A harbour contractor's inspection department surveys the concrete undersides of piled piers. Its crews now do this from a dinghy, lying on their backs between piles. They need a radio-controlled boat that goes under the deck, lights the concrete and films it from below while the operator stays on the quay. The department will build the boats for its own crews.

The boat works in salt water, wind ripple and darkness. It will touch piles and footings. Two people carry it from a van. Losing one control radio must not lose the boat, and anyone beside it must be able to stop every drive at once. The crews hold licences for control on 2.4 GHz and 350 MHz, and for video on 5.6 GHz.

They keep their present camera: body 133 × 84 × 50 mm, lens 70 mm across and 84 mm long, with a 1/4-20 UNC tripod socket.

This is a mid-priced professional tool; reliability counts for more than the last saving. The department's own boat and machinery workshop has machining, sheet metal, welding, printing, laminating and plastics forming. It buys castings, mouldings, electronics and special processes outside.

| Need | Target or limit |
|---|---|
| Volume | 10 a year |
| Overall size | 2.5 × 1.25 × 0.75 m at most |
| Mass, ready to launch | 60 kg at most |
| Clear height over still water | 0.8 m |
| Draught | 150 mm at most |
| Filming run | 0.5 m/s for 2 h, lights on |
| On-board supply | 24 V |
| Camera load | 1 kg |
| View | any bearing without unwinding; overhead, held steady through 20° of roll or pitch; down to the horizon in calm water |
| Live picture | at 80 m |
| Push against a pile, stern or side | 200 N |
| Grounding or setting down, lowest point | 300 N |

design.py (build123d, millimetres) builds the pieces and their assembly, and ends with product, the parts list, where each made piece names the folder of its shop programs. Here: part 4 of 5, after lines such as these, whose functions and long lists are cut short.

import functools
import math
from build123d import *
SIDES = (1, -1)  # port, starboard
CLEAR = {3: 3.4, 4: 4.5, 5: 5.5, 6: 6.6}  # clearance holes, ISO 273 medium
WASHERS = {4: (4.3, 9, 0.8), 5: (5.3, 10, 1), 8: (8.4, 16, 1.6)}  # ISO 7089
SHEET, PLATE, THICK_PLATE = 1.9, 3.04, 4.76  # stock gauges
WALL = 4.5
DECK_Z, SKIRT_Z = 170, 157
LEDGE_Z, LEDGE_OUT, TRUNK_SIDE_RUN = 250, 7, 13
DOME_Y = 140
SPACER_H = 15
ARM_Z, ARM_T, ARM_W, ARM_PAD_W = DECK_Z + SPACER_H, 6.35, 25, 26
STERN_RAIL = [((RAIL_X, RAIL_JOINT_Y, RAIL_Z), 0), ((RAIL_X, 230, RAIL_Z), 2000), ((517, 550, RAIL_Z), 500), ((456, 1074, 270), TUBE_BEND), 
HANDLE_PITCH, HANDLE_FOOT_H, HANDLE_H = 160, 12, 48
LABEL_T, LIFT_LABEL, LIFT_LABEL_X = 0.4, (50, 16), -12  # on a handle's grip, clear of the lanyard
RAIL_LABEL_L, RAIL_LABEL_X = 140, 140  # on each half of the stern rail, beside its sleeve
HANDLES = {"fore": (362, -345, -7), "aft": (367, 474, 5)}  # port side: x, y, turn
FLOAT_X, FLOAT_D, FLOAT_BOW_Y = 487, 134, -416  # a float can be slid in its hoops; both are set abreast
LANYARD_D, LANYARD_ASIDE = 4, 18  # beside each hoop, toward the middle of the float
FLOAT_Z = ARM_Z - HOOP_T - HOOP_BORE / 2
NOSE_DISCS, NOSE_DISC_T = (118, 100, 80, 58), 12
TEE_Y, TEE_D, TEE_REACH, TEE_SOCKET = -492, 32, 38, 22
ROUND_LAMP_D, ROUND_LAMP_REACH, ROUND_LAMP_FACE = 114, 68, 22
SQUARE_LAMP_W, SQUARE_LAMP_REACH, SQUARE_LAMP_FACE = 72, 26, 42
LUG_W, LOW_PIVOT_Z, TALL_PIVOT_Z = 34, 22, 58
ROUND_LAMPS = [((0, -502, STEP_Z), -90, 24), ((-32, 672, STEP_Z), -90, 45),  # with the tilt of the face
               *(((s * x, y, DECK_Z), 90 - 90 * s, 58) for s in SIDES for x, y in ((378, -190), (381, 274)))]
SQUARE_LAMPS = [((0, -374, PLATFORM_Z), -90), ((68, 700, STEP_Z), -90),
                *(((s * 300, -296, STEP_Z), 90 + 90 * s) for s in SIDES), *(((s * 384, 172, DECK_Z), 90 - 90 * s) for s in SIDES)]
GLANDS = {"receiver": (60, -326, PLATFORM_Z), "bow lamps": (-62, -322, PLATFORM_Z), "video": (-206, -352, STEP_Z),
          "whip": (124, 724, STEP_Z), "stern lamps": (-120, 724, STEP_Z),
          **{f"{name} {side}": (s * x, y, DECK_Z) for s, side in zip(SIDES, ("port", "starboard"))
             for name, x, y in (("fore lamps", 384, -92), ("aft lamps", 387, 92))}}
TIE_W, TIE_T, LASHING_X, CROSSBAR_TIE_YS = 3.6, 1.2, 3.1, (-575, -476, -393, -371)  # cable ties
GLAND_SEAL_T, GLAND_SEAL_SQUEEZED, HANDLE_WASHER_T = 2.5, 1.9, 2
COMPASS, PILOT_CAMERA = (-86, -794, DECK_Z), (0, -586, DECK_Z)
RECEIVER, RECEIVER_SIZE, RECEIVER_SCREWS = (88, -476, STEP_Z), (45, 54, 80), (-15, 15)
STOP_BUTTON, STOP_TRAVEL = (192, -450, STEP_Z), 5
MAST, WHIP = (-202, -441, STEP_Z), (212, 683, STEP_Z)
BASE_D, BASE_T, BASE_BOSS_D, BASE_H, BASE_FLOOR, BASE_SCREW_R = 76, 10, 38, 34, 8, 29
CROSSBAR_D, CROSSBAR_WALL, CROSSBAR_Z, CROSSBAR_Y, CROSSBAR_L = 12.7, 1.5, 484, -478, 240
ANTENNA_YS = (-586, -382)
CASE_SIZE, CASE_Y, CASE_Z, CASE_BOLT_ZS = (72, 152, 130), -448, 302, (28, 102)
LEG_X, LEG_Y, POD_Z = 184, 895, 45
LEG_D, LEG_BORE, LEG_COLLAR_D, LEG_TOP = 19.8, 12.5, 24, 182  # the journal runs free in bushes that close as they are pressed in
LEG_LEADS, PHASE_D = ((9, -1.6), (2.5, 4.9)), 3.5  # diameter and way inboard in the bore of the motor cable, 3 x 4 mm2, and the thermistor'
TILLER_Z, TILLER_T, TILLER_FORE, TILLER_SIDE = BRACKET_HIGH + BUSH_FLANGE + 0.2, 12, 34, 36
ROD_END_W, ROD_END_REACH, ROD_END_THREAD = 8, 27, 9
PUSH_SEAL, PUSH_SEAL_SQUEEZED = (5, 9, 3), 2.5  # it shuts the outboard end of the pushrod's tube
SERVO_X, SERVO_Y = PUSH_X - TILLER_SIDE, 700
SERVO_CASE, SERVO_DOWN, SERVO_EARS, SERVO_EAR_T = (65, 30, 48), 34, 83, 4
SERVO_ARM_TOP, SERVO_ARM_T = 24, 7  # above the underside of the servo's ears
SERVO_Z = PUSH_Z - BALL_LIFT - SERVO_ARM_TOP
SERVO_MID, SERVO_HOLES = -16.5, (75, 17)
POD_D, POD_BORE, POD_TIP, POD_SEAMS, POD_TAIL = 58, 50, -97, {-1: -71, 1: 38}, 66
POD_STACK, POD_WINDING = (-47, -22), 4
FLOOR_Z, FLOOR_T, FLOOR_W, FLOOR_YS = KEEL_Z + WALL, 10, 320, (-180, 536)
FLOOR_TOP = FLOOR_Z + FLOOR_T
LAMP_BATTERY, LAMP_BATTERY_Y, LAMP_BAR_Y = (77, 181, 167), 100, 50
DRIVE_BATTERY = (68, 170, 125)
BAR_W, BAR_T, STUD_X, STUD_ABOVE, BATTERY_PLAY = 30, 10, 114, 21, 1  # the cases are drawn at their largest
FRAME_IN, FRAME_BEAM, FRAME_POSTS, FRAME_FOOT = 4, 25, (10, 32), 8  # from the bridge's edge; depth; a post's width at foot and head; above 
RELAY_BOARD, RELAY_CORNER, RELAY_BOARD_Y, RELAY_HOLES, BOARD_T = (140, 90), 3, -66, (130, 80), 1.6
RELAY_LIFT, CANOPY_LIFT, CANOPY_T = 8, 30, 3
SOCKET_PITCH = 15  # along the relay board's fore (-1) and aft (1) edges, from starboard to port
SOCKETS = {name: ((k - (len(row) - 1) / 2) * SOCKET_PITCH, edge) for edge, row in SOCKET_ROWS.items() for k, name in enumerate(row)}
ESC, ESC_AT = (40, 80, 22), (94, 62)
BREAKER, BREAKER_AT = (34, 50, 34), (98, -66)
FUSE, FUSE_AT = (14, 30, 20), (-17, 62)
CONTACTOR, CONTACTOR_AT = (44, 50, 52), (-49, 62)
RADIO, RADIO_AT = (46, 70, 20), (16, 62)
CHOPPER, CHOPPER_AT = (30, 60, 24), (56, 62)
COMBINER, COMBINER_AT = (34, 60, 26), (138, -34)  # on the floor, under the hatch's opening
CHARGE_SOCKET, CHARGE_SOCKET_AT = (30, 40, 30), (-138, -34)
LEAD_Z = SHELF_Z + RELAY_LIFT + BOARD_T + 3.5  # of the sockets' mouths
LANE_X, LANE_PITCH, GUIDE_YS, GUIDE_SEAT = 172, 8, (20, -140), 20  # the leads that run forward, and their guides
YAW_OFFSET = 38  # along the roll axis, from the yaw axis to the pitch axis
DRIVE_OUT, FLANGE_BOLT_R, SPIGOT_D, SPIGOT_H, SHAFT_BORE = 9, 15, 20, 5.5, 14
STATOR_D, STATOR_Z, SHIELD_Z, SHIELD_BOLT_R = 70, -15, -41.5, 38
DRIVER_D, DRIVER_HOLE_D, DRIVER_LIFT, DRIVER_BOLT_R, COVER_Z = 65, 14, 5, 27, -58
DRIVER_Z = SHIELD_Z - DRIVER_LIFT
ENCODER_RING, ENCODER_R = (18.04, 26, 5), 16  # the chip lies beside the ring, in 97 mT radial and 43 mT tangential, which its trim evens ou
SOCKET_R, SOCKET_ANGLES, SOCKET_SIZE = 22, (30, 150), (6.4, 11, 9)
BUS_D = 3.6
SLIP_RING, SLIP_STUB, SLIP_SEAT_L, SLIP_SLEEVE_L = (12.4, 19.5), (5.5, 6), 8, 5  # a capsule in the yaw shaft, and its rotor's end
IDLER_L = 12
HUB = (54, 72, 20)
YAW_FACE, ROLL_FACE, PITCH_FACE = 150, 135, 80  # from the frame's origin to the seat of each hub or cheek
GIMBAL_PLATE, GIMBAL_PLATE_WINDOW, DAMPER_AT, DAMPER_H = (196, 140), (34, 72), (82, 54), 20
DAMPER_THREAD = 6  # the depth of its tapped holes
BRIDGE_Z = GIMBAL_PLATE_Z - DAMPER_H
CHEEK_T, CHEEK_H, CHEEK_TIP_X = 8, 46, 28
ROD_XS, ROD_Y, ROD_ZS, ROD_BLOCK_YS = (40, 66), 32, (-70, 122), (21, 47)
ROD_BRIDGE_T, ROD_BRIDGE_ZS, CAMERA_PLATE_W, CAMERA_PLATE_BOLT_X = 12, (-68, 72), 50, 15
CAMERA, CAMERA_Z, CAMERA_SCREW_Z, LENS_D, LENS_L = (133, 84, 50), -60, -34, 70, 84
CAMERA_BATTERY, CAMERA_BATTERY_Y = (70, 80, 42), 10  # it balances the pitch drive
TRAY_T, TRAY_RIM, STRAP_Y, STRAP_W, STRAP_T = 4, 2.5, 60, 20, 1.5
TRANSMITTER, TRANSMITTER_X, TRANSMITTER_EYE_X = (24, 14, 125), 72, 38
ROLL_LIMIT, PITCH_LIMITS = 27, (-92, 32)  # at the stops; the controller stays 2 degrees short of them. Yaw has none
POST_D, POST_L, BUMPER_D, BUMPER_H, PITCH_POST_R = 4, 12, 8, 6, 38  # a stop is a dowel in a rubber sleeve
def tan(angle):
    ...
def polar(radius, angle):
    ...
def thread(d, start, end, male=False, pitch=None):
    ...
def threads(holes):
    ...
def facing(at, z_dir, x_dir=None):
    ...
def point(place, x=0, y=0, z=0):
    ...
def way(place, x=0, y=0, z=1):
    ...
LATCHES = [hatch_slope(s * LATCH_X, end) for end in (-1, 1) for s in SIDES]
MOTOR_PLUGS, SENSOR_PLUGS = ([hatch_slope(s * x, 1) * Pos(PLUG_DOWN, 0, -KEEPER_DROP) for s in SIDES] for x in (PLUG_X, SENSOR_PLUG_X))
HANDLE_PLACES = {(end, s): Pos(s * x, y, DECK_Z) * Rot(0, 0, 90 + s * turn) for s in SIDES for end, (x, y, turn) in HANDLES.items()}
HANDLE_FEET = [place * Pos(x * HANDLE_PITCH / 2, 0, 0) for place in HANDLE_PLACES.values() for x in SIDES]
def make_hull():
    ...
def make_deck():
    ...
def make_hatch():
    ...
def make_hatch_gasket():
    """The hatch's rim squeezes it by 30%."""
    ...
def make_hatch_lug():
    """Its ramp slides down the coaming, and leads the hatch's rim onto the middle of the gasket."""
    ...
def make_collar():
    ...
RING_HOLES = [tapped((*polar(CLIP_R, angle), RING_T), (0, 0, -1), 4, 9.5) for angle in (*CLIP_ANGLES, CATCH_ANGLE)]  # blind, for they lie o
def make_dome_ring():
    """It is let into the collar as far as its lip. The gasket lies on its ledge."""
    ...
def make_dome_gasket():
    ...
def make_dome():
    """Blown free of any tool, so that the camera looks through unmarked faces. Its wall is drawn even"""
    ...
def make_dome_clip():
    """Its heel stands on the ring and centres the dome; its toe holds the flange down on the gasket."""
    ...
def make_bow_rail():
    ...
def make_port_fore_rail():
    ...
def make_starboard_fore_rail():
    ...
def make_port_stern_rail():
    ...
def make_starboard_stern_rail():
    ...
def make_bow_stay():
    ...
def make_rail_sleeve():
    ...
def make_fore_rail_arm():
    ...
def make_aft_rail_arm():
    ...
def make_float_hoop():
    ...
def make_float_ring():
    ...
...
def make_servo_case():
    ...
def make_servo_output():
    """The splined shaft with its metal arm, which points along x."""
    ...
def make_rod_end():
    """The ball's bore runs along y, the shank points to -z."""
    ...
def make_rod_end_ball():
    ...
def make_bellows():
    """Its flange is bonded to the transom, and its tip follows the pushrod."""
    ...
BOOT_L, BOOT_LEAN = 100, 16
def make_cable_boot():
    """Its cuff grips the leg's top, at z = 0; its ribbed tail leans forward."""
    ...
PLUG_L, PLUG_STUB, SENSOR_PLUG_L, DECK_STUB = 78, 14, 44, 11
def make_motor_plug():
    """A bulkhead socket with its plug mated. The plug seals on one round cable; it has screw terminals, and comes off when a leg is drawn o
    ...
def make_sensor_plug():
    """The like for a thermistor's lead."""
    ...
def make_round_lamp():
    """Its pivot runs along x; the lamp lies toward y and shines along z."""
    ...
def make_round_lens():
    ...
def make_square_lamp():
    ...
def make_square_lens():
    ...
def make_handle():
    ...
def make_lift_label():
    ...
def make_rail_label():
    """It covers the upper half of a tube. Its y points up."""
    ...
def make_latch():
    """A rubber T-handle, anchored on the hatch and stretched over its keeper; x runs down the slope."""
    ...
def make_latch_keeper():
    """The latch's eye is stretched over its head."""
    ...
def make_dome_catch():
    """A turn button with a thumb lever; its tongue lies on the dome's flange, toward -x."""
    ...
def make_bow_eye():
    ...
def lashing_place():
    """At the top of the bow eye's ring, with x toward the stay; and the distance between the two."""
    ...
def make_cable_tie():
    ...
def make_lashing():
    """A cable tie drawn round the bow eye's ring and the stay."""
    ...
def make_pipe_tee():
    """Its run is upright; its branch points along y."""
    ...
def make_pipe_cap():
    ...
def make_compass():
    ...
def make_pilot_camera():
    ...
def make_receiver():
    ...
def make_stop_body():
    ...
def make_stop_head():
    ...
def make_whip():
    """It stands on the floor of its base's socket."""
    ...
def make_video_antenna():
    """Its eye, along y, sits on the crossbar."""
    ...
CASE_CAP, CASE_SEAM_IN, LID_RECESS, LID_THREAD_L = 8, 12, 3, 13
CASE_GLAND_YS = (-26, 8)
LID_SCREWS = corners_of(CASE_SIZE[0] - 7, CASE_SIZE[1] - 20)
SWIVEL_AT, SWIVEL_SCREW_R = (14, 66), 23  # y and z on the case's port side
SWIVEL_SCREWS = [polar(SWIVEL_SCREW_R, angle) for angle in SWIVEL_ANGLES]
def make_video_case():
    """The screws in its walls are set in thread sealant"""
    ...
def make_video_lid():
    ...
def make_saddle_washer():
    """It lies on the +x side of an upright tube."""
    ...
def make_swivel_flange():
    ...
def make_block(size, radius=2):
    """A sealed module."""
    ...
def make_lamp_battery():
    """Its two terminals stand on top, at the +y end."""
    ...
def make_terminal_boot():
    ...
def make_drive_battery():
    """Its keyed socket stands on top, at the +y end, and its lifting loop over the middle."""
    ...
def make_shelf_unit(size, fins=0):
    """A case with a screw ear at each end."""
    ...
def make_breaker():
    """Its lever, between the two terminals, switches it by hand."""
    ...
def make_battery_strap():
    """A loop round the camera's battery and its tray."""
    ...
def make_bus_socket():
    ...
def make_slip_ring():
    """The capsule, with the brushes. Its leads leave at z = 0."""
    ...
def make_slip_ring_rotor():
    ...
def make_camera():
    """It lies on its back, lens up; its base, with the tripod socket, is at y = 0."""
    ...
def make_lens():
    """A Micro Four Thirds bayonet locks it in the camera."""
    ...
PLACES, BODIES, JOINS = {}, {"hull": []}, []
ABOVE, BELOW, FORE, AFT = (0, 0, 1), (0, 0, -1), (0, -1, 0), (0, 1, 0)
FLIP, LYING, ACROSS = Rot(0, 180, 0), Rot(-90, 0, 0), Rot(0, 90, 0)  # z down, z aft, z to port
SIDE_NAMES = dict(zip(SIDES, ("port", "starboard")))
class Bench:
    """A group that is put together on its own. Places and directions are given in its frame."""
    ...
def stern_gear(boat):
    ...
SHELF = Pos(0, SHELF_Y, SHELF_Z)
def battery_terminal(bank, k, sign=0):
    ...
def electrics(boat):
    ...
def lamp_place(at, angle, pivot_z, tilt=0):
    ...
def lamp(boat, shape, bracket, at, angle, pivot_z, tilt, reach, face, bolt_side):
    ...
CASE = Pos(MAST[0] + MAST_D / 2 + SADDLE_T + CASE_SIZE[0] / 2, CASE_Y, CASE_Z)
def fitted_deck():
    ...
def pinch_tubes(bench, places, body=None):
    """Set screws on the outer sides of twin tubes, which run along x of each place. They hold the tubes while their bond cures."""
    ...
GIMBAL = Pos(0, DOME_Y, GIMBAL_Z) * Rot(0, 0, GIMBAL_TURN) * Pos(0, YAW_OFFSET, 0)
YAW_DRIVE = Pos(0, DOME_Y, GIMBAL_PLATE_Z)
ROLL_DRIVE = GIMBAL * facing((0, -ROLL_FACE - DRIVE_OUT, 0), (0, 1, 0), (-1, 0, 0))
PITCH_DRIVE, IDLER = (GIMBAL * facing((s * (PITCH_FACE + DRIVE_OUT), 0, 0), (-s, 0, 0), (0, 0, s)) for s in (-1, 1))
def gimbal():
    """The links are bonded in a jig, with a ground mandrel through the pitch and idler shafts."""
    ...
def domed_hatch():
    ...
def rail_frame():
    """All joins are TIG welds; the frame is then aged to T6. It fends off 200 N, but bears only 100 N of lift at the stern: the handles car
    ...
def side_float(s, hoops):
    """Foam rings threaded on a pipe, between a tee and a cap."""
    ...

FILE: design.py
def build_boat():
    boat = Bench("boat")
    hull = boat.fit("Hull")
    floor = boat.fit("Floor", Pos(0, 0, FLOOR_Z), travel=160, glue=hull)
    for turn in (0, 180):
        for y in GUIDE_YS:
            boat.fit("Cable guide", Pos(0, y, 0) * Rot(0, 0, turn) * Rot(90, 0, 0) * Pos(0, 0, -FLOOR_T / 2), ABOVE, glue=floor)
    stern_gear(boat)
    electrics(boat)
    boat.take(fitted_deck(), ABOVE, 150)
    JOINS.append(["Deck-1", hull, "glue"])
    yaw, head, seats = gimbal()
    boat.take(yaw)
    for x, y in BRIDGE_FEET:
        boat.fit("Button screw M4x12", Pos(x, DOME_Y + y, FLOOR_TOP + PLATE))
    boat.take(head, way(GIMBAL, 0, -1, 0), 60)
    pinch_tubes(boat, seats, "yaw link")
    boat.fit("Hatch gasket", Pos(0, 0, LEDGE_Z), travel=400, glue="Deck-1")
    boat.take(domed_hatch(), ABOVE, 400)
    JOINS.extend([f"Latch-{k}", f"Latch keeper-{k}", "snap"] for k in range(1, len(LATCHES) + 1))
    for foot in HANDLE_FEET:
        boat.fit("Handle washer", foot)
        boat.fit("Handle spacer", foot * Pos(0, 0, HANDLE_WASHER_T))
    frame, hoops = rail_frame()
    boat.take(frame, ABOVE, 600)
    for s, side in SIDE_NAMES.items():
        boat.fit("Rail label", facing((s * RAIL_LABEL_X, *STERN_RAIL[-1][0][1:]), (1, 0, 0), AFT), ABOVE, glue=f"{side.title()} stern rail-1")
    for place in HANDLE_PLACES.values():
        handle = boat.fit("Handle", place * Pos(0, 0, SPACER_H + ARM_T), travel=10)
        boat.fit("Lift label", place * Pos(LIFT_LABEL_X, 0, SPACER_H + ARM_T + HANDLE_H), travel=10, glue=handle)
    for foot in HANDLE_FEET:
        boat.fit("Eye bolt", foot * Pos(0, 0, SPACER_H + ARM_T + HANDLE_FOOT_H), travel=50)
    for at, angle, tilt in ROUND_LAMPS:
        lamp(boat, "Round", "Low lamp bracket", at, angle, LOW_PIVOT_Z, tilt, ROUND_LAMP_REACH, ROUND_LAMP_FACE, (-0.3, 1, 0))
    for at, angle in SQUARE_LAMPS:
        lamp(boat, "Square", "Tall lamp bracket", at, angle, TALL_PIVOT_Z, 0, SQUARE_LAMP_REACH, SQUARE_LAMP_FACE, (0.3, -1, 0))
    for s in SIDES:
        boat.lay("Lashing", Pos(s * LASHING_X, 0, 0) * lashing_place()[0], "tied", tie=["Bow eye-1", "Bow stay-1"])
        side, pipe = side_float(s, hoops)
        boat.take(side, AFT, 1250)
        tee = boat.fit("Pipe tee", Pos(s * FLOAT_X, TEE_Y, FLOAT_Z), FORE, 30, glue=pipe)
        boat.fit("Down pipe", Pos(s * FLOAT_X, TEE_Y, FLOAT_Z - TEE_REACH + TEE_SOCKET) * FLIP, travel=30, glue=tee)
    return boat.steps


def copies(piece, shape):
    return [place * shape for place in PLACES[piece]]


# ---------------------------------------------------------------- cables

BLACK, RED, WHITE = "black rubber", "#c02020 plastic", "white plastic"
BOARD_TOP = SHELF * Pos(0, RELAY_BOARD_Y, RELAY_LIFT + BOARD_T)


def run(body, place, *corners):
    return [(body, point(place, *corner)) for corner in corners]


def fixed(*corners):
    return [("hull", Vector(corner)) for corner in corners]


def cable(d, finish, corners, bend=45):
    """Straights between corners (body, point), with bends as wide as the straights allow; `bend` may list a radius for each."""
    (bodies, points), bends = zip(*corners), bend if isinstance(bend, list) else [bend] * len(corners)
    ways = [(b - a).normalized() for a, b in zip(points, points[1:])]
    turns = [0, *(tan(a.get_angle(b) / 2) for a, b in zip(ways, ways[1:])), 0]
    room = [((b - a).length - 0.5) / max(p + q, 0.001) for a, b, p, q in zip(points, points[1:], turns, turns[1:])]
    through = [(bodies[0], points[0], ways[0])]
    for body, corner, come, go, turn, *radii in zip(bodies[1:], points[1:], ways, ways[1:], turns[1:], bends, room, room[1:]):
        reach = min(radii) * turn
        arc = Edge.make_tangent_arc(corner - come * reach, come, corner + go * reach)
        through += [(body, arc @ t, arc % t) for t in ((0, 0.5, 1) if turn > 0.3 else (0, 1))]
    through.append((bodies[-1], points[-1], ways[-1]))
    return {"d": d, "finish": finish, "through": [[body, [round(v, 2) for v in at], [round(v, 4) for v in along]] for body, at, along in through]}


def rise(at, z):
    """From a terminal straight up."""
    return fixed(at, (*tuple(at)[:2], z))


def arch(d, finish, start, end, z):
    return cable(d, finish, rise(start, z) + rise(end, z)[::-1])


def top_of(size, at, x=0, y=0):
    """A terminal on one of the shelf's units."""
    return point(SHELF, at[0] + x, at[1] + y, size[2])


def from_socket(name, z=150, x=0):
    """Out of the relay board: a fore socket's lead turns aside into its lane, an aft one's rises to z."""
    across, edge = SOCKETS[name]
    mouth = Vector(across + x, point(BOARD_TOP, y=edge * (RELAY_BOARD[1] / 2 - 3)).Y, LEAD_Z)
    if edge > 0:
        return fixed(mouth) + rise(mouth + Vector(0, 25, 0), z)
    lane = abs(across) // SOCKET_PITCH
    y = mouth.Y - 47 + 7 * lane
    return fixed(mouth, (across, y, LEAD_Z), (math.copysign(LANE_X + LANE_PITCH * lane, across), y, LEAD_Z))


def under(name, at, drop=45):
    """From a socket to below a place on the deck."""
    way_there, (x, y, z) = from_socket(name), at
    lane = way_there[-1][1]
    if SOCKETS[name][1] < 0:
        way_there += fixed((lane.X, y if abs(x) > 300 else max(y + 90, -420), LEAD_Z))
    return way_there + fixed((x, y, z - drop))


def outdrive_cables():
    for (s, side), motor_plug, sensor_plug in zip(SIDE_NAMES.items(), MOTOR_PLUGS, SENSOR_PLUGS):
        leg, pod, boot = f"{side} leg", Pos(s * LEG_X, LEG_Y, POD_Z), Pos(s * LEG_X, LEG_Y, LEG_TOP) * Rot(BOOT_LEAN, 0, 0)
        end = point(SHELF, s * ESC_AT[0], ESC_AT[1] + ESC[1] / 2, ESC[2] / 2)
        winding, lane, jacket = POD_STACK[1] + POD_WINDING, (LEAD_GUARD_D + POD_ROOM_D) / 4, LEG_SEAT + 10
        (_, cable_x), (_, sensor_x) = leads = [(d, -s * x) for d, x in LEG_LEADS]
        for k in (-1, 0, 1):
            x, y = polar(0.58 * PHASE_D, 90 - 120 * k)
            yield cable(PHASE_D, BLACK, run(leg, pod, (cable_x + k * (PHASE_D + 1), winding, lane), (cable_x + x, y, lane), (cable_x + x, y, jacket)), 3 * PHASE_D)
        starts = [(cable_x, 0, jacket)], [(sensor_x - 2 * s, winding, lane), (sensor_x, 0, lane), (sensor_x, 0.1, jacket - 6)]
        plugs = (motor_plug, PLUG_L, PLUG_STUB), (sensor_plug, SENSOR_PLUG_L, DECK_STUB)
        for (d, x), finish, start, high, (plug, length, stub) in zip(leads, (BLACK, "#e0c030 plastic"), starts, (70, 84), plugs):
            slack = fixed((-225 + 2 * x, 690, 270 + high)) if s < 0 else []
            yield cable(d, finish, run(leg, pod, *start) + run(leg, boot, (x, 0, 0), (x, 0, BOOT_L + 40))
                        + slack + run("hull", plug, (0, 0, PLUG_L + high), (0, 0, length)), 70)
            yield cable(d, finish, run("hull", plug, (0, 0, -stub), (0, 0, -50)) + fixed(end + Vector(2 * x, 50, 0), end + Vector(2 * x, 0, 0)))


def power_cables():
    breakers = {s: (s * BREAKER_AT[0], BREAKER_AT[1]) for s in SIDES}
    controllers = {s: (s * ESC_AT[0], ESC_AT[1]) for s in SIDES}
    minus = {s: top_of(ESC, controllers[s], 17 * s, -30) for s in SIDES}
    combiner, charger = Vector(*COMBINER_AT, FLOOR_TOP + COMBINER[2]), Vector(*CHARGE_SOCKET_AT, FLOOR_TOP + CHARGE_SOCKET[2])
    for k in range(BANKS["Drive"][2]):
        yield cable(8, BLACK, rise(battery_terminal("Drive", k), 196) + rise(combiner + Vector(6, 20 * k - 22), 196)[::-1], 30)
    for x, finish, high, end in ((-2, RED, 140, top_of(BREAKER, breakers[1], y=-18)), (-11, BLACK, 166, top_of(ESC, controllers[1], 17, -20))):
        yield cable(5, finish, rise(combiner + Vector(x, 26), high) + fixed((BREAKER_AT[0] + x + 2, LAMP_BAR_Y, high)) + rise(end, high)[::-1])
    yield arch(5, RED, top_of(BREAKER, breakers[1], y=18), top_of(CONTACTOR, CONTACTOR_AT, 12, -14), 166)
    yield arch(5, BLACK, minus[-1], minus[1], 156)
    for s, side in SIDE_NAMES.items():
        yield arch(5, RED, top_of(CONTACTOR, CONTACTOR_AT, 12 + 4 * s, 14), top_of(ESC, controllers[s], -17 * s, 20), 148)
        yield cable(2.5, WHITE, from_socket(f"{side} throttle", 122) + rise(top_of(ESC, controllers[s], -17 * s, -30), 122)[::-1])
    for finish, y, terminal in ((RED, 24, (-17, 28)), (BLACK, -10, (17, -10))):
        yield arch(4, finish, top_of(CHOPPER, CHOPPER_AT, -12, y), top_of(ESC, controllers[1], *terminal), 114)
    yield arch(2, RED, top_of(CONTACTOR, CONTACTOR_AT, 12, -8), top_of(FUSE, FUSE_AT, y=-10), 136)
    yield arch(2, BLACK, top_of(CONTACTOR, CONTACTOR_AT, -16, 0), top_of(ESC, controllers[-1], -17, -20), 138)
    for side, start in ((2, top_of(FUSE, FUSE_AT, y=6)), (-2, top_of(CONTACTOR, CONTACTOR_AT, 0, -14))):
        stop, lane = Vector(STOP_BUTTON) + Vector(side, 0, -46), LANE_X + 4.8 * LANE_PITCH + side
        yield cable(2.5, RED, rise(start, 180) + fixed((lane, 330, 180), (lane, 200, LEAD_Z), (lane, -300, LEAD_Z)) + rise(stop, 100)[::-1])
    stop, lane = Vector(STOP_BUTTON) + Vector(-6, 0, -46), LANE_X + 3.8 * LANE_PITCH
    yield cable(3, BLACK, from_socket("stop", 174) + fixed((lane, 330, 174), (lane, 200, LEAD_Z), (lane, -300, LEAD_Z)) + rise(stop, 100)[::-1])
    yield arch(4, RED, battery_terminal("Lamp", 0, -1), battery_terminal("Lamp", 1, 1), 226)
    poles = battery_terminal("Lamp", 0, 1), battery_terminal("Lamp", 1, -1)
    for pole, finish, y in zip(poles, (RED, BLACK), (10, -10)):
        yield cable(3, finish, rise(pole - Vector(0, 2.3), 226) + rise(charger + Vector(8, y), 226)[::-1], 12)
    high = BRIDGE_Z - PLATE - FRAME_BEAM - 8  # under the bridge's frames
    plus, back = (rise(pole + Vector(0, 1.3), high) for pole in poles)
    yield cable(4, RED, plus + fixed((plus[0][1].X, 240, high)) + rise(top_of(BREAKER, breakers[-1], y=-18), 200)[::-1], 18)
    yield cable(4, RED, from_socket("supply", 132, -2.5) + rise(top_of(BREAKER, breakers[-1], y=18), 132)[::-1])
    yield cable(4, BLACK, from_socket("supply", 175, 2.5) + fixed((back[0][1].X, 260, high)) + back[::-1], 18)


def deck_cables():
    servo = Vector(SERVO_X, SERVO_Y + SERVO_MID - SERVO_CASE[0] / 2, SERVO_Z - 20)
    yield cable(4, BLACK, from_socket("servo", 135) + fixed(servo + Vector(10, -130, 45), servo + Vector(0, -50, 0), servo))
    yield cable(3, BLACK, from_socket("emergency receiver", 118) + rise(top_of(RADIO, RADIO_AT, y=-22), 118)[::-1])
    (x, y, z), foot = GLANDS["whip"], Pos(WHIP) * Pos(0, 0, BASE_H + 3.5)
    yield cable(3, BLACK, rise(top_of(RADIO, RADIO_AT, y=22), 125) + fixed((RADIO_AT[0], y - 90, 160), (x, y, z - 28), (x, y, foot.position.Z + 4))
                + run("hull", foot, (-30, 14, 0)), 16)
    yield cable(3, BLACK, under("compass", COMPASS, 38) + fixed(Vector(COMPASS) - Vector(0, 0, DECK_STUB)))
    (x, y, z), back = GLANDS["receiver"], Pos(RECEIVER) * Pos(0, RECEIVER_SIZE[1] / 2, 0)
    yield cable(4, "#d8c0b0 plastic", under("receiver", (x, y, z), 70) + fixed((x, y, z + 52), (x + 62, y - 26, z + 22)) + run("hull", back, (14, 26, 36), (14, 0, 36)), 20)
    (x, y, z), inlet = GLANDS["video"], (0, 56, 0)
    for side, start in ((-1.7, under("video", (x - 1.7, y, z))), (1.7, rise(Vector(PILOT_CAMERA) - Vector(0, 0, DECK_STUB), z - 55) + fixed((x + 1.7, y, z - 55)))):
        yield cable(3, BLACK, start + fixed((x + side, y, z + 42)) + run("hull", CASE * Pos(inlet), (side, 0, -42), (side, 0, 24), (side, -20, 24)), 20)
    for y, antenna in zip(CASE_GLAND_YS, ANTENNA_YS):
        end = Vector(MAST[0] + 6, antenna, CROSSBAR_Z + 24)
        yield cable(3, BLACK, run("hull", CASE, (0, y, WALL + 80), (0, y, CASE_SIZE[2] + 42)) + fixed(end + Vector(14, 0, -6), end), 20)


def lanyards():
    """Beside each hoop a cord goes round the float and over the deck's edge: forward it takes in the handle, aft only the arm's pad."""
    tight, wrap, off = LANYARD_D / 2, (FLOAT_D + LANYARD_D) / 2, (ARM_PAD_W + LANYARD_D) / 2
    for (end, s), place in HANDLE_PLACES.items():
        along, top = (LANYARD_ASIDE, HANDLE_H) if end == "fore" else (-LANYARD_ASIDE, 0)
        low, high, y = SPACER_H - LANYARD_D / 2, SPACER_H + ARM_T + top + LANYARD_D / 2, HANDLES[end][1] + along
        start, over = point(place, along, s * off, high), point(place, along, -s * off, high)
        to_float = Vector(abs(over.X) - FLOAT_X, over.Z - FLOAT_Z)
        touch = math.degrees(math.atan2(to_float.Y, to_float.X) - math.acos(wrap / to_float.length))
        step = (touch + 180) / 4
        turns = [polar(wrap / polar(1, step / 2)[0], touch - step * (k + 0.5)) for k in range(4)]
        loop = fixed(*((s * (FLOAT_X + x), y, FLOAT_Z + z) for x, z in turns), (s * (FLOAT_X - wrap), y, DECK_Z + LANYARD_D))
        knot = (start + over) / 2
        yield cable(LANYARD_D, WHITE, fixed(knot, over) + loop + run("hull", place, (along, s * off, low)) + fixed(start, knot), [tight, *[wrap] * 4, 18, tight, tight])


def lamp_inlet(lamp, toward):
    """The end of a lead on that side of a lamp, and a point outside it."""
    at, angle, *tilt = lamp
    place, (x, y, z) = (lamp_place(at, angle, LOW_PIVOT_Z, *tilt), (38, ROUND_LAMP_REACH - 7, -3)) if tilt else (lamp_place(at, angle, TALL_PIVOT_Z), (34, 42, 23))
    side = 1 if way(place, 1, 0, 0).dot(Vector(toward) - Vector(at)) > 1 else -1
    return run("hull", place, (side * x, y, z), (side * (x + 16), y, z))


def lamp_cables():
    """One three-core cable for each pair of lamps."""
    pairs = {"bow lamps": (SQUARE_LAMPS[0], ROUND_LAMPS[0]), "stern lamps": (ROUND_LAMPS[1], SQUARE_LAMPS[1])}
    for k, side in enumerate(SIDE_NAMES.values()):
        pairs[f"fore lamps {side}"] = ROUND_LAMPS[2 + 2 * k], SQUARE_LAMPS[2 + k]
        pairs[f"aft lamps {side}"] = SQUARE_LAMPS[4 + k], ROUND_LAMPS[3 + 2 * k]
    for name, (first, second) in pairs.items():
        (x, y, z), inlet = GLANDS[name], lamp_inlet(first, GLANDS[name])
        yield cable(4, BLACK, under(name, (x, y, z), 23) + fixed((x, y, inlet[0][1].Z - 8)) + inlet[::-1], 20)
        link = lamp_inlet(first, second[0]) + lamp_inlet(second, first[0])[::-1]
        yield cable(3, BLACK, link[::3] if name.startswith("aft") else link)


def bus_plug(body, drive, k):
    """From a socket of a driver board, out through the cover."""
    x, y = polar(SOCKET_R, SOCKET_ANGLES[k])
    return run(body, drive * Pos(0, 0, SHIELD_Z) * FLIP, (x, y, DRIVER_LIFT + BOARD_T + SOCKET_SIZE[2] - 4), (x, y, COVER_H + 13))


def through_shaft(body, drive):
    return bus_plug(body, drive, 1) + run(body, drive, (0, 0, COVER_Z - 13))


def gimbal_cables():
    behind = DRIVE_OUT - COVER_Z + 13  # from an output flange to the loops behind its drive
    under_hub, before_hub, beside_camera = HUB[2] + 13 - YAW_FACE, HUB[2] + 13 - ROLL_FACE, -(PITCH_FACE - CHEEK_T + CAMERA[0] / 2) / 2
    yield cable(BUS_D, BLACK, from_socket("gimbal", 203) + bus_plug("hull", YAW_DRIVE, 0)[::-1])
    yield cable(BUS_D, BLACK, through_shaft("hull", YAW_DRIVE) + run("hull", YAW_DRIVE, (0, 0, COVER_Z)), 12)
    yield cable(BUS_D, BLACK, run("yaw link", YAW_DRIVE, (0, 0, COVER_Z + SLIP_RING[1] + SLIP_STUB[1]))
                + run("yaw link", GIMBAL, (0, -YAW_OFFSET, under_hub), (0, -ROLL_FACE - behind, under_hub)) + bus_plug("yaw link", ROLL_DRIVE, 0)[::-1], 12)
    yield cable(BUS_D, WHITE, through_shaft("yaw link", ROLL_DRIVE) + run("fork", GIMBAL, (0, before_hub, 0), (-PITCH_FACE - behind, before_hub, 0))
                + bus_plug("fork", PITCH_DRIVE, 0)[::-1], 12)
    z = ROD_BRIDGE_ZS[0] - 5
    yield cable(BUS_D, WHITE, through_shaft("fork", PITCH_DRIVE) + run("cradle", GIMBAL, (beside_camera, 0, 0), (beside_camera, 0, z), (-8, 0, z), (-8, sum(ROD_BLOCK_YS) / 2 - 11, z)), 11)
    yield cable(2.5, BLACK, run("cradle", GIMBAL, (10, sum(ROD_BLOCK_YS) / 2 - 11, z), (10, -4, z), (10, -4, CAMERA_Z)))  # shutter, focus and record
    for body, drive in (("hull", YAW_DRIVE), ("yaw link", ROLL_DRIVE), ("fork", PITCH_DRIVE)):
        yield cable(4, BLACK, run(body, drive, (*PHASE_LEAD, STATOR_Z - 15), (*PHASE_LEAD, DRIVER_Z)))
    out, top = PITCH_FACE + DRIVE_OUT + IDLER_L + TRAY_T, CAMERA_Z + CAMERA[2]
    mast = (TRANSMITTER_X + TRANSMITTER[0] / 2, HUB[2] / 2 - ROLL_FACE)
    yield cable(3, RED, run("cradle", GIMBAL, (44, -2, top), (62, -2, 2)) + run("fork", GIMBAL, (out + 22, -2, 2), (out + 22, CAMERA_BATTERY_Y, 2)))
    yield cable(3, WHITE, run("cradle", GIMBAL, (44, 2, top), (62, 2, -1)) + run("fork", GIMBAL, (out + 13, 2, -1), (out + 13, mast[1], -1), (out + 13, mast[1], 80), (*mast, 80)), 25)
    yield cable(2.5, RED, run("fork", GIMBAL, (out + 20, CAMERA_BATTERY_Y, 16), (out + 20, mast[1], 16), (out + 20, mast[1], 90), (*mast, 90)), 25)


WHITE_METAL, ANODISED = "#e6e6e2 paint", "black anodised"
POD_MOTOR = "frameless brushless motor 50 x 25, bore 12, 24 V 400 W, 0.75 N m, with thermistor"
GIMBAL_MOTOR = "frameless torque motor 70 x 10, bore 40, 0.75 N m, wound for 24 V 1.7 A"
SERVO = "large servo 65 x 30 x 48, digital, steel gears, 18 to 30 V, 12 N m at 24 V 3 A, with metal arm"
CAPSULE = "capsule slip ring 12.4 x 19.5, 12 ways of 2 A, gold contacts, with flying leads"
ROD_END = "female rod end M5, right-hand, bore 5, stainless"
STOP = "emergency stop button 22 mm, 40 mm head, twist release, 2 NC, IP67"
CAMERA_KIT = "mirrorless camera, 4608 x 3456, with 7 mm lens"
CASE_KIT = "extruded aluminium enclosure 152 x 72 x 130, IP67"
ROUND_LAMP, SQUARE_LAMP = "LED work lamp, round, 24 V 18 W, IP67", "LED work lamp, square, 24 V 12 W, IP67"
LATCH = "rubber T-handle latch with keeper, 130 N of pull"
PUSH_STUD, TIE_STUD = (length - 2 * (ROD_END_REACH - ROD_END_THREAD) for length in (PUSH_L, TIE_L))
ROLL_RANGE = [-ROLL_LIMIT, ROLL_LIMIT]
DECK_THREAD = thread(10, (0, 0, 0), (0, 0, -DECK_STUB), True, pitch=1)
CASE_THREADS = [thread(12, (0, 56, 0), (0, 56, WALL)),
                *(thread(3, (*at, CASE_SIZE[2] - CASE_CAP), (*at, CASE_SIZE[2] - CASE_CAP - LID_THREAD_L)) for at in LID_SCREWS),
                *(thread(5, (-CASE_SIZE[0] / 2, MAST[1] - CASE_Y, z), (7 - CASE_SIZE[0] / 2, MAST[1] - CASE_Y, z)) for z in CASE_BOLT_ZS),
                *(thread(4, (CASE_SIZE[0] / 2, SWIVEL_AT[0] + y, SWIVEL_AT[1] + z), (CASE_SIZE[0] / 2 - 7, SWIVEL_AT[0] + y, SWIVEL_AT[1] + z)) for y, z in SWIVEL_SCREWS)]


def pillar_threads(length):
    return [thread(3, (0, 0, 0), (0, 0, -6), True), thread(3, (0, 0, length), (0, 0, length - 6.5))]


def made(folder, material, finish, **more):
    return {"folder": folder, "material": material, "finish": finish, **more}


def bought(name, material, finish, grams, **more):
    return {"bought": name, "material": material, "finish": finish, "grams": grams, **more}


def stainless(size):
    return {"bought": size, "material": "stainless steel 316", "finish": "stainless steel"}


def hinge(name, on, moves, at, axis=ABOVE, **more):
    return {"name": name, "type": "hinge", "on": on, "moves": moves, "at": list(at), "axis": list(axis), **more}


if __name__ == "__main__":
    order = build_boat()
    assembly = Compound(children=[
        *copies("Hull", make_hull()),  # Hull
        *copies("Deck", make_deck()),  # Deck
        *copies("Hatch", make_hatch()),  # Hatch
        *copies("Hatch gasket", make_hatch_gasket()),  # Hatch gasket
        *copies("Hatch lug", make_hatch_lug()),  # Hatch lug
        *copies("Collar", make_collar()),  # Collar
        *copies("Dome ring", make_dome_ring()),  # Dome ring
        *copies("Dome gasket", make_dome_gasket()),  # Dome gasket
        *copies("Dome", make_dome()),  # Dome
        *copies("Dome clip", make_dome_clip()),  # Dome clip
        *copies("Bow rail", make_bow_rail()),  # Bow rail
        *copies("Port fore rail", make_port_fore_rail()),  # Port fore rail
        *copies("Starboard fore rail", make_starboard_fore_rail()),  # Starboard fore rail
        *copies("Port stern rail", make_port_stern_rail()),  # Port stern rail
        *copies("Starboard stern rail", make_starboard_stern_rail()),  # Starboard stern rail
        *copies("Bow stay", make_bow_stay()),  # Bow stay
        *copies("Rail sleeve", make_rail_sleeve()),  # Rail sleeve
        *copies("Fore rail arm", make_fore_rail_arm()),  # Fore rail arm
        *copies("Aft rail arm", make_aft_rail_arm()),  # Aft rail arm
        *copies("Float hoop", make_float_hoop()),  # Float hoop
        *copies("Float ring", make_float_ring()),  # Float ring
        *copies("Nose disc 118", make_nose_disc(NOSE_DISCS[0])),  # Nose disc 118
        *copies("Nose disc 100", make_nose_disc(NOSE_DISCS[1])),  # Nose disc 100
        *copies("Nose disc 80", make_nose_disc(NOSE_DISCS[2])),  # Nose disc 80
        *copies("Nose disc 58", make_nose_disc(NOSE_DISCS[3])),  # Nose disc 58
        *copies("Float pipe", make_float_pipe()),  # Float pipe
        *copies("Down pipe", make_down_pipe()),  # Down pipe
        *copies("Backing plate", make_backing_plate()),  # Backing plate
        *copies("Low lamp bracket", make_low_lamp_bracket()),  # Low lamp bracket
        *copies("Tall lamp bracket", make_tall_lamp_bracket()),  # Tall lamp bracket
        *copies("Mast base", make_mast_base()),  # Mast base
        *copies("Mast", make_mast()),  # Mast
        *copies("Mast core", make_mast_core()),  # Mast core
        *copies("Crossbar", make_crossbar()),  # Crossbar
        *copies("Mast tee", make_mast_tee()),  # Mast tee
        *copies("Pod nose", make_pod_nose()),  # Pod nose
        *copies("Pod housing", make_pod_housing()),  # Pod housing
        *copies("Bearing carrier", make_bearing_carrier()),  # Bearing carrier
        *copies("Lead guard", make_lead_guard()),  # Lead guard
        *copies("Propeller guard", make_propeller_guard()),  # Propeller guard
        *copies("Ventilation plate", make_ventilation_plate()),  # Ventilation plate
        *copies("Skeg", make_skeg()),  # Skeg
        *copies("Propeller shaft", make_propeller_shaft()),  # Propeller shaft
        *copies("Port propeller", make_port_propeller()),  # Port propeller
        *copies("Starboard propeller", make_starboard_propeller()),  # Starboard propeller
        *copies("Leg", make_leg()),  # Leg
        *copies("Leg bracket", make_leg_bracket()),  # Leg bracket
        *copies("Transom plate", make_transom_plate()),  # Transom plate
        *copies("Transom knee", make_transom_knee()),  # Transom knee
        *copies("Tiller", make_tiller()),  # Tiller
        *copies("Pushrod tube", make_pushrod_tube()),  # Pushrod tube
        *copies("Tie rod tube", make_tie_rod_tube()),  # Tie rod tube
        *copies("Brace", make_brace()),  # Brace
        *copies("Servo bracket", make_servo_bracket()),  # Servo bracket
        *copies("Floor", make_floor()),  # Floor
        *copies("Cable guide", make_cable_guide()),  # Cable guide
        *copies("Battery bar", make_battery_bar()),  # Battery bar
        *copies("Battery pad", make_battery_pad()),  # Battery pad
        *copies("Gimbal bridge", make_gimbal_bridge()),  # Gimbal bridge
        *copies("Bridge frame", make_bridge_frame()),  # Bridge frame
        *copies("Shelf", make_shelf()),  # Shelf
        *copies("Relay board", make_relay_board()),  # Relay board
        *copies("Canopy", make_canopy()),  # Canopy
        *copies("Drive housing", make_drive_housing()),  # Drive housing
        *copies("Idler housing", make_idler_housing()),  # Idler housing
        *copies("Drive shaft", make_drive_shaft()),  # Drive shaft
        *copies("Idler shaft", make_idler_shaft()),  # Idler shaft
        *copies("Drive shield", make_drive_shield()),  # Drive shield
        *copies("Driver board", make_driver_board()),  # Driver board
        *copies("Drive cover", make_drive_cover()),  # Drive cover
        *copies("Gimbal plate", make_gimbal_plate()),  # Gimbal plate
        *copies("Link hub", make_link_hub()),  # Link hub
        *copies("Drive mount", make_drive_mount()),  # Drive mount
        *copies("Yaw tube", make_yaw_tube()),  # Yaw tube
        *copies("Fork tube", make_fork_tube()),  # Fork tube
        *copies("Cradle cheek", make_cradle_cheek()),  # Cradle cheek
        *copies("Rod bridge", make_rod_bridge()),  # Rod bridge
        *copies("Cradle rod", make_cradle_rod()),  # Cradle rod
        *copies("Camera plate", make_camera_plate()),  # Camera plate
        *copies("Battery tray", make_battery_tray()),  # Battery tray
        *copies("Transmitter holder", make_transmitter_holder()),  # Transmitter holder
        *copies("Pod stator", make_stator(POD_BORE, 35, POD_STACK[1] - POD_STACK[0], POD_WINDING, 1.6)),  # Pod stator
        *copies("Pod rotor", make_rotor(33.8, 12, POD_ROTOR[1] - POD_ROTOR[0])),  # Pod rotor
        *copies("Gimbal stator", make_stator(STATOR_D, 51, 10, 5, 2)),  # Gimbal stator
        *copies("Gimbal rotor", make_rotor(49.8, 40, ROTOR_ZS[0] - ROTOR_ZS[1])),  # Gimbal rotor
        *copies("Bearing 6808 inner ring", make_inner_ring(40, 52, 7)),  # Bearing 6808 inner ring
        *copies("Bearing 6808 outer ring", make_outer_ring(40, 52, 7)),  # Bearing 6808 outer ring
        *copies("Bearing 688 inner ring", make_inner_ring(8, 16, 5)),  # Bearing 688 inner ring
        *copies("Bearing 688 outer ring", make_outer_ring(8, 16, 5)),  # Bearing 688 outer ring
        *copies("Anode", make_anode()),  # Anode
        *copies("Leg bung", make_leg_bung()),  # Leg bung
        *copies("Potting", make_potting()),  # Potting
        *copies("Battery strap", make_battery_strap()),  # Battery strap
        *copies("Encoder ring", make_washer(*ENCODER_RING)),  # Encoder ring
        *copies("Wave washer", make_wave_washer()),  # Wave washer
        *copies("Board spacer", make_washer(3.2, 6, DRIVER_LIFT)),  # Board spacer
        *copies("Bus socket", make_bus_socket()),  # Bus socket
        *copies("Slip ring", make_slip_ring()),  # Slip ring
        *copies("Slip ring rotor", make_slip_ring_rotor()),  # Slip ring rotor
        *copies("Slip ring sleeve", make_washer(SLIP_STUB[0] - 0.3, SHAFT_BORE + 0.3, SLIP_SLEEVE_L)),  # Slip ring sleeve
        *copies("Damper", make_damper()),  # Damper
        *copies("Hub bush", make_hub_bush()),  # Hub bush
        *copies("Stop bumper", make_washer(POST_D - 0.3, BUMPER_D, BUMPER_H)),  # Stop bumper
        *copies("Camera", make_camera()),  # Camera
        *copies("Lens", make_lens()),  # Lens
        *copies("Tripod screw", make_tripod_screw()),  # Tripod screw
        *copies("Camera battery", make_block(CAMERA_BATTERY, 8)),  # Camera battery
        *copies("Inspection transmitter", make_block(TRANSMITTER)),  # Inspection transmitter
        *copies("Inertial sensor", make_block((36, 22, 10))),  # Inertial sensor
        *copies("Shaft seal", make_shaft_seal()),  # Shaft seal
        *copies("Leg bush", make_bush()),  # Leg bush
        *copies("Servo", make_servo_case()),  # Servo
        *copies("Servo arm", make_servo_output()),  # Servo arm
        *copies("Rod end", make_rod_end()),  # Rod end
        *copies("Rod end ball", make_rod_end_ball()),  # Rod end ball
        *copies("Bellows", make_bellows()),  # Bellows
        *copies("Pushrod seal", make_washer(*PUSH_SEAL)),  # Pushrod seal
        *copies("Cable boot", make_cable_boot()),  # Cable boot
        *copies("Motor plug", make_motor_plug()),  # Motor plug
        *copies("Sensor plug", make_sensor_plug()),  # Sensor plug
        *copies("Plug nut", make_panel_nut(20, 26)),  # Plug nut
        *copies("Cable gland", make_gland()),  # Cable gland

        *copies("Gland seal", make_washer(12, 22, GLAND_SEAL_T)),  # Gland seal
        *copies("Gland nut", make_panel_nut(12, 17)),  # Gland nut
        *copies("Blank plug", make_blank_plug()),  # Blank plug
        *copies("Drain plug", make_drain_plug()),  # Drain plug
        *copies("Stud nut", make_panel_nut(10, 14)),  # Stud nut
        *copies("Compass", make_compass()),  # Compass
        *copies("Piloting camera", make_pilot_camera()),  # Piloting camera
        *copies("Receiver", make_receiver()),  # Receiver
        *copies("Stop button", make_stop_body()),  # Stop button
        *copies("Stop button head", make_stop_head()),  # Stop button head
        *copies("Stop button nut", make_panel_nut(22, 28)),  # Stop button nut
        *copies("Whip antenna", make_whip()),  # Whip antenna
        *copies("Video antenna", make_video_antenna()),  # Video antenna
        *copies("Video case", make_video_case()),  # Video case
        *copies("Video case lid", make_video_lid()),  # Video case lid
        *copies("Piloting transmitter", make_block((28, 100, 80))),  # Piloting transmitter
        *copies("Saddle washer", make_saddle_washer()),  # Saddle washer
        *copies("Swivel flange", make_swivel_flange()),  # Swivel flange
        *copies("Round lamp", make_round_lamp()),  # Round lamp
        *copies("Round lamp lens", make_round_lens()),  # Round lamp lens
        *copies("Square lamp", make_square_lamp()),  # Square lamp
        *copies("Square lamp lens", make_square_lens()),  # Square lamp lens
        *copies("Lift label", make_lift_label()),  # Lift label
        *copies("Rail label", make_rail_label()),  # Rail label
        *copies("Handle", make_handle()),  # Handle
        *copies("Handle spacer", make_washer(CLEAR[6], 18, SPACER_H - HANDLE_WASHER_T)),  # Handle spacer
        *copies("Handle washer", make_washer(CLEAR[6], 24, HANDLE_WASHER_T)),  # Handle washer
        *copies("Eye bolt", make_eye_bolt()),  # Eye bolt
        *copies("Bow eye", make_bow_eye()),  # Bow eye
        *copies("Lashing", make_lashing()),  # Lashing
        *copies("Cable tie", make_cable_tie()),  # Cable tie
        *copies("Latch", make_latch()),  # Latch
        *copies("Latch keeper", make_latch_keeper()),  # Latch keeper
        *copies("Dome catch", make_dome_catch()),  # Dome catch
        *copies("Pipe tee", make_pipe_tee()),  # Pipe tee
        *copies("Pipe cap", make_pipe_cap()),  # Pipe cap
        *copies("Drive battery", make_drive_battery()),  # Drive battery
        *copies("Lamp battery", make_lamp_battery()),  # Lamp battery
        *copies("Terminal boot", make_terminal_boot()),  # Terminal boot
        *copies("Pack combiner", make_shelf_unit(COMBINER)),  # Pack combiner
        *copies("Charge socket", make_shelf_unit(CHARGE_SOCKET)),  # Charge socket
        *copies("Speed controller", make_shelf_unit(ESC, 5)),  # Speed controller
        *copies("Brake chopper", make_shelf_unit(CHOPPER, 3)),  # Brake chopper
        *copies("Drive breaker", make_breaker()),  # Drive breaker
        *copies("Service breaker", make_breaker()),  # Service breaker
        *copies("Fuse holder", make_shelf_unit(FUSE)),  # Fuse holder
        *copies("Contactor", make_shelf_unit(CONTACTOR)),  # Contactor
        *copies("Emergency receiver", make_shelf_unit(RADIO)),  # Emergency receiver
        *copies("Short pillar", make_pillar(RELAY_LIFT, 6)),  # Short pillar
        *copies("Long pillar", make_pillar(CANOPY_LIFT, 6)),  # Long pillar
        *copies("O-ring", make_o_ring(47, 2)),  # O-ring
        *copies("Bolt seal", make_o_ring(6, 1.5)),  # Bolt seal
        *copies("Drive pin", make_dowel(3, 18)),  # Drive pin
        *copies("Stop post", make_dowel(POST_D, POST_L)),  # Stop post
        *copies("Pushrod stud", make_stud(5, PUSH_STUD)),  # Pushrod stud
        *copies("Tie rod stud", make_stud(5, TIE_STUD)),  # Tie rod stud
        *copies("Lamp battery stud", make_stud(4, LAMP_BATTERY[2] + STUD_ABOVE)),  # Lamp battery stud
        *copies("Drive battery stud", make_stud(4, DRIVE_BATTERY[2] + STUD_ABOVE)),  # Drive battery stud
        *copies("Bearing 6901 inner ring", make_inner_ring(12, 24, 6)),  # Bearing 6901 inner ring
        *copies("Bearing 6901 outer ring", make_outer_ring(12, 24, 6)),  # Bearing 6901 outer ring
        *copies("Bearing 6804 inner ring", make_inner_ring(20, 32, 7)),  # Bearing 6804 inner ring
        *copies("Bearing 6804 outer ring", make_outer_ring(20, 32, 7)),  # Bearing 6804 outer ring
        *copies("Button screw M3x6", make_button_screw(3, 6)),  # Button screw M3x6
        *copies("Button screw M3x8", make_button_screw(3, 8)),  # Button screw M3x8
        *copies("Button screw M3x16", make_button_screw(3, 16)),  # Button screw M3x16
        *copies("Button screw M4x8", make_button_screw(4, 8)),  # Button screw M4x8
        *copies("Button screw M4x10", make_button_screw(4, 10)),  # Button screw M4x10
        *copies("Button screw M4x12", make_button_screw(4, 12)),  # Button screw M4x12
        *copies("Button screw M4x20", make_button_screw(4, 20)),  # Button screw M4x20
        *copies("Button screw M4x25", make_button_screw(4, 25)),  # Button screw M4x25
        *copies("Button screw M4x40", make_button_screw(4, 40)),  # Button screw M4x40
        *copies("Button screw M5x25", make_button_screw(5, 25)),  # Button screw M5x25
        *copies("Button screw M5x35", make_button_screw(5, 35)),  # Button screw M5x35
        *copies("Button screw M6x8", make_button_screw(6, 8)),  # Button screw M6x8
        *copies("Button screw M6x10", make_button_screw(6, 10)),  # Button screw M6x10
        *copies("Button screw M6x14", make_button_screw(6, 14)),  # Button screw M6x14
        *copies("Cap screw M3x12", make_cap_screw(3, 12)),  # Cap screw M3x12
        *copies("Cap screw M3x25", make_cap_screw(3, 25)),  # Cap screw M3x25
        *copies("Cap screw M4x16", make_cap_screw(4, 16)),  # Cap screw M4x16
        *copies("Cap screw M4x30", make_cap_screw(4, 30)),  # Cap screw M4x30
        *copies("Cap screw M5x16", make_cap_screw(5, 16)),  # Cap screw M5x16
        *copies("Cap screw M6x20", make_cap_screw(6, 20)),  # Cap screw M6x20
        *copies("Cap screw M6x45", make_cap_screw(6, 45)),  # Cap screw M6x45
        *copies("Countersunk screw M3x8", make_countersunk_screw(3, 8)),  # Countersunk screw M3x8
        *copies("Set screw M4x5", make_set_screw(4, 5)),  # Set screw M4x5
        *copies("Set screw M4x8", make_set_screw(4, 8)),  # Set screw M4x8
        *copies("Set screw M6x8", make_set_screw(6, 8)),  # Set screw M6x8
        *copies("Lock nut M4", make_lock_nut(4)),  # Lock nut M4
        *copies("Lock nut M5", make_lock_nut(5)),  # Lock nut M5
        *copies("Lock nut M6", make_lock_nut(6)),  # Lock nut M6
        *copies("Lock nut M8", make_lock_nut(8)),  # Lock nut M8
        *copies("Wing nut M4", make_wing_nut()),  # Wing nut M4
        *copies("Insert M4", make_insert()),  # Insert M4
        *copies("Washer M4", make_washer(*WASHERS[4])),  # Washer M4
        *copies("Washer M5", make_washer(*WASHERS[5])),  # Washer M5
        *copies("Washer M8", make_washer(*WASHERS[8])),  # Washer M8
    ])

    product = {
        "name": "Radio-controlled pier inspection boat",
        "yearly": 10,
        # "foam" is closed-cell polyethylene of 45 kg/m3 in the floats and closed-cell EPDM in gaskets and pads
        "pieces": {
            "Hull": made("hull", "ABS", "#ee3a1c plastic"),
            "Deck": made("deck", "ABS", "#ee3a1c plastic"),
            "Hatch": made("hatch", "ABS", "#ee3a1c plastic"),
            "Hatch gasket": made("hatch_gasket", "foam", "#7a1410 rubber"),
            "Hatch lug": made("hatch_lug", "ABS", "black plastic"),
            "Collar": made("collar", "ABS", "#c01824 plastic"),
            "Dome ring": made("dome_ring", "ABS", "#3a3e44 plastic", threads=threads(RING_HOLES)),
            "Dome gasket": made("dome_gasket", "foam", "grey rubber"),
            "Dome": bought("free-blown optical acrylic hemisphere 490 x 3, flange 530", "acrylic", "clear", 1450),
            "Dome clip": made("dome_clip", "PETG", "#1c74d4 plastic"),
            "Bow rail": made("bow_rail", "aluminium 6061-T6", WHITE_METAL),
            "Port fore rail": made("port_fore_rail", "aluminium 6061-T6", WHITE_METAL),
            "Starboard fore rail": made("starboard_fore_rail", "aluminium 6061-T6", WHITE_METAL),
            "Port stern rail": made("port_stern_rail", "aluminium 6061-T6", WHITE_METAL),
            "Starboard stern rail": made("starboard_stern_rail", "aluminium 6061-T6", WHITE_METAL),
            "Bow stay": made("bow_stay", "aluminium 6061-T6", WHITE_METAL),
            "Rail sleeve": made("rail_sleeve", "aluminium 6061-T6", WHITE_METAL),
            "Fore rail arm": made("fore_rail_arm", "aluminium 6061-T6", WHITE_METAL),
            "Aft rail arm": made("aft_rail_arm", "aluminium 6061-T6", WHITE_METAL),
            "Float hoop": made("float_hoop", "aluminium 5052-H32", WHITE_METAL),
            "Float ring": made("float_ring", "foam", "white plastic"),
            "Nose disc 118": made("nose_disc_118", "foam", "white plastic"),
            "Nose disc 100": made("nose_disc_100", "foam", "white plastic"),
            "Nose disc 80": made("nose_disc_80", "foam", "white plastic"),
            "Nose disc 58": made("nose_disc_58", "foam", "white plastic"),
            "Float pipe": made("float_pipe", "PVC", "black plastic"),
            "Down pipe": made("down_pipe", "PVC", "black plastic"),
            "Backing plate": made("backing_plate", "aluminium 5052-H32", "aluminium", threads=threads(BACKING_HOLES)),
            "Low lamp bracket": made("low_lamp_bracket", "stainless steel 316", "stainless steel"),
            "Tall lamp bracket": made("tall_lamp_bracket", "stainless steel 316", "stainless steel"),
            "Mast base": made("mast_base", "acetal (POM)", "#1c4cc0 plastic", threads=threads(BASE_HOLES)),
            "Mast": made("mast", "aluminium 6061-T6", WHITE_METAL),
            "Mast core": made("mast_core", "aluminium 6061-T6", "aluminium"),
            "Crossbar": made("crossbar", "aluminium 6061-T6", WHITE_METAL),
            "Mast tee": made("mast_tee", "PA12", "#d8202c plastic"),
            "Pod nose": made("pod_nose", "aluminium 6061-T6", ANODISED, threads=threads(NOSE_HOLES)),
            "Pod housing": made("pod_housing", "aluminium 6061-T6", ANODISED),
            "Bearing carrier": made("bearing_carrier", "aluminium 6061-T6", ANODISED, threads=threads(CARRIER_HOLES)),
            "Lead guard": made("lead_guard", "aluminium 6061-T6", ANODISED),
            "Propeller guard": made("propeller_guard", "aluminium 5052-H32", ANODISED),
            "Ventilation plate": made("ventilation_plate", "aluminium 5052-H32", ANODISED),
            "Skeg": made("skeg", "aluminium 5052-H32", ANODISED),
            "Propeller shaft": made("propeller_shaft", "stainless steel 316", "stainless steel", threads=[PROP_THREAD]),
            "Port propeller": made("port_propeller", "PA12", "black plastic"),
            "Starboard propeller": made("starboard_propeller", "PA12", "black plastic"),
            "Leg": made("leg", "aluminium 6061-T6", ANODISED),
            "Leg bracket": made("leg_bracket", "aluminium 6061-T6", "aluminium", threads=threads(LEG_BRACKET_HOLES)),
            "Transom plate": made("transom_plate", "aluminium 5052-H32", "aluminium"),
            "Transom knee": made("transom_knee", "ABS", "black plastic"),
            "Tiller": made("tiller", "aluminium 6061-T6", ANODISED, threads=threads(TILLER_HOLES)),
            "Pushrod tube": made("pushrod_tube", "aluminium 6061-T6", ANODISED),
            "Tie rod tube": made("tie_rod_tube", "aluminium 6061-T6", ANODISED),
            "Brace": made("brace", "aluminium 6061-T6", ANODISED),
            "Servo bracket": made("servo_bracket", "aluminium 5052-H32", "aluminium", threads=threads(SERVO_BRACKET_HOLES)),
            "Floor": made("floor", "ABS", "black plastic", threads=threads(FLOOR_HOLES)),
            "Cable guide": made("cable_guide", "ABS", "black plastic"),
            "Battery bar": made("battery_bar", "phenolic laminate", "#7a4a28 plastic"),
            "Battery pad": made("battery_pad", "foam", "black rubber"),
            "Gimbal bridge": made("gimbal_bridge", "aluminium 5052-H32", ANODISED),
            "Bridge frame": made("bridge_frame", "aluminium 5052-H32", ANODISED),
            "Shelf": made("shelf", "aluminium 5052-H32", "aluminium", threads=threads(SHELF_HOLES)),
            "Relay board": made("relay_board", "FR4", "green"),
            "Canopy": made("canopy", "acrylic", "clear"),
            "Drive housing": made("drive_housing", "aluminium 6061-T6", ANODISED, threads=threads(DRIVE_HOLES)),
            "Idler housing": made("idler_housing", "aluminium 6061-T6", ANODISED, threads=threads(IDLER_HOLES)),
            "Drive shaft": made("drive_shaft", "aluminium 6061-T6", "aluminium", threads=threads(SHAFT_HOLES)),
            "Idler shaft": made("idler_shaft", "aluminium 6061-T6", "aluminium", threads=threads(SHAFT_HOLES)),
            "Drive shield": made("drive_shield", "aluminium 6061-T6", ANODISED, threads=threads(SHIELD_HOLES)),
            "Driver board": made("driver_board", "FR4", "green"),
            "Drive cover": made("drive_cover", "PA12", "black plastic"),
            "Gimbal plate": made("gimbal_plate", "aluminium 5052-H32", ANODISED),
            "Link hub": made("link_hub", "aluminium 6061-T6", ANODISED, threads=threads(HUB_HOLES)),
            "Drive mount": made("drive_mount", "aluminium 6061-T6", ANODISED, threads=threads(MOUNT_HOLES)),
            "Yaw tube": made("yaw_tube", "aluminium 6061-T4", ANODISED),
            "Fork tube": made("fork_tube", "aluminium 6061-T4", ANODISED),
            "Cradle cheek": made("cradle_cheek", "aluminium 6061-T6", ANODISED, threads=threads(CHEEK_HOLES)),
            "Rod bridge": made("rod_bridge", "aluminium 6061-T6", ANODISED, threads=threads(ROD_BRIDGE_HOLES)),
            "Cradle rod": made("cradle_rod", "aluminium 6061-T6", ANODISED),
            "Camera plate": made("camera_plate", "aluminium 5052-H32", ANODISED, threads=threads(CAMERA_PLATE_HOLES)),
            "Battery tray": made("battery_tray", "PA12", "black plastic"),
            "Transmitter holder": made("transmitter_holder", "PA12", "#1c4cc0 plastic"),
            "Pod stator": bought(POD_MOTOR, "steel and copper", "copper", 190),
            "Pod rotor": bought(POD_MOTOR, "steel with magnets", "nickel", 165),
            "Gimbal stator": bought(GIMBAL_MOTOR, "steel and copper", "copper", 193),
            "Gimbal rotor": bought(GIMBAL_MOTOR, "steel with magnets", "nickel", 72),
            "Bearing 6808 inner ring": bought("thin section bearing 40 x 52 x 7, radial, 3.4 kN", "bearing steel", "steel", 13),
            "Bearing 6808 outer ring": bought("thin section bearing 40 x 52 x 7, radial, 3.4 kN", "bearing steel", "steel", 21),
            "Bearing 688 inner ring": bought("sealed ball bearing 688-2RS, 8 x 16 x 5", "bearing steel", "steel", 1.5),
            "Bearing 688 outer ring": bought("sealed ball bearing 688-2RS, 8 x 16 x 5", "bearing steel", "steel", 2.5),
            "Anode": bought("zinc button anode 26 x 10 with M6 stud", "zinc", "zinc steel", 32, threads=[thread(6, (0, 0, 0), (0, 0, -10), True)]),
            "Leg bung": bought("two-hole sealing insert for a 15 mm bore, 5 long, for leads of 9 and 2.5 mm, EPDM", "rubber EPDM", "black rubber", 0.7),
            "Potting": bought("polyurethane potting resin", "rubber", "black rubber", 1.9),
            "Battery strap": bought("hook-and-loop strap 20 mm", "webbing", "black plastic", 5, flexible=True),
            "Encoder ring": bought("encoder ring magnet 26 x 18 x 5, magnetised across", "neodymium", "nickel", 10),
            "Wave washer": bought("wave spring washer for bearing 6201, 31.6 x 26.4 x 0.4, 50 N", "spring steel", "steel", 0.7, flexible=True),
            "Board spacer": bought("spacer sleeve 6 x 3.2 x 5, nylon", "PA6", "white plastic", 0.1),
            "Bus socket": bought("latching board socket Nano-Fit, 4 ways, 2.5 mm pitch, 6.5 A", "PA6", "black plastic", 0.8),
            "Slip ring": bought(CAPSULE, "PC", "black plastic", 8),
            "Slip ring rotor": bought(CAPSULE, "PC", "black plastic", 2),
            "Slip ring sleeve": bought("rubber sleeve 14.3 x 5.2 x 5, 60 Shore A", "rubber NBR", "black rubber", 0.9),
            "Damper": bought("rubber buffer mount 20 x 20 M6, two tapped holes", "rubber NR", "black rubber", 17, threads=[thread(6, (0, 0, 0), (0, 0, DAMPER_THREAD)), thread(6, (0, 0, DAMPER_H), (0, 0, DAMPER_H - DAMPER_THREAD))]),
            "Hub bush": bought("flanged cable bush 20 x 17 x 14, nylon", "PA6", "black plastic", 1.5),
            "Stop bumper": bought("rubber sleeve 8 x 3.7 x 6, 80 Shore A", "rubber NBR", "black rubber", 0.3),
            "Camera": bought(CAMERA_KIT, "magnesium", "black plastic", 560, threads=[thread(6.35, (0, 0, CAMERA_SCREW_Z - CAMERA_Z), (0, -6.5, CAMERA_SCREW_Z - CAMERA_Z), pitch=1.27)]),
            "Lens": bought(CAMERA_KIT, "glass and plastic", "black plastic", 300),
            "Tripod screw": bought("tripod screw 1/4-20 UNC x 9.5", "stainless steel", "stainless steel", 5, threads=[thread(6.35, (0, 0, 0), (0, 0, -9.5), True, pitch=1.27)]),
            "Camera battery": bought("lithium-ion battery 7.4 V 10 Ah with switch, protection and thermistor", "ABS", "black plastic", 440),
            "Inspection transmitter": bought("video transmitter 5.6 GHz with built-in antenna, 7.4 V 5 W", "ABS", "white plastic", 70),
            "Inertial sensor": bought("gimbal controller with inertial sensor and camera remote output, CAN, 24 V 1 W", "aluminium", "black plastic", 18),
            "Shaft seal": bought("shaft seal 10 x 19 x 7, double lip, NBR", "rubber NBR", "black rubber", 3),
            "Leg bush": bought("flanged plain bush 20 x 23 x 11.5, flange 30, plastic", "acetal (POM)", "dark grey plastic", 2.3),
            "Servo": bought(SERVO, "aluminium", "black plastic", 165),
            "Servo arm": bought(SERVO, "aluminium", "aluminium", 14, threads=[thread(5, (TILLER_SIDE, 0, SERVO_ARM_TOP), (TILLER_SIDE, 0, SERVO_ARM_TOP - SERVO_ARM_T))]),
            "Rod end": bought(ROD_END, "stainless steel", "stainless steel", 12, threads=[thread(5, (0, 0, -ROD_END_REACH), (0, 0, 11 - ROD_END_REACH))]),
            "Rod end ball": bought(ROD_END, "stainless steel", "chrome", 4),
            "Bellows": bought("pushrod bellows for an 8 mm rod, 54 long, 50 mm stroke", "rubber EPDM", "black rubber", 7),
            "Pushrod seal": bought("sealing washer 5 x 9 x 3, EPDM", "rubber EPDM", "black rubber", 0.2),
            "Cable boot": bought("ribbed cable boot for a 20 mm tube", "rubber EPDM", "black rubber", 34),
            "Motor plug": bought("circular connector M20, 3 poles 35 A, IP68, socket with field-wired plug for a 9 mm cable", "PA6", "black plastic", 55, threads=[thread(20, (0, 0, 0), (0, 0, -PLUG_STUB), True)]),
            "Sensor plug": bought("circular connector M10, 2 poles 3 A, IP68, socket with field-wired plug for a 2.5 mm lead", "PA6", "black plastic", 9, threads=[DECK_THREAD]),
            "Plug nut": bought("panel nut M20 x 1", "PA6", "black plastic", 2, threads=[thread(20, (0, 0, 0), (0, 0, 5))]),
            "Cable gland": bought("grey nylon gland M12 x 1.5 for one or two leads, IP68", "PA6", "light grey plastic", 4, threads=[thread(12, (0, 0, 0), (0, 0, -12), True)]),
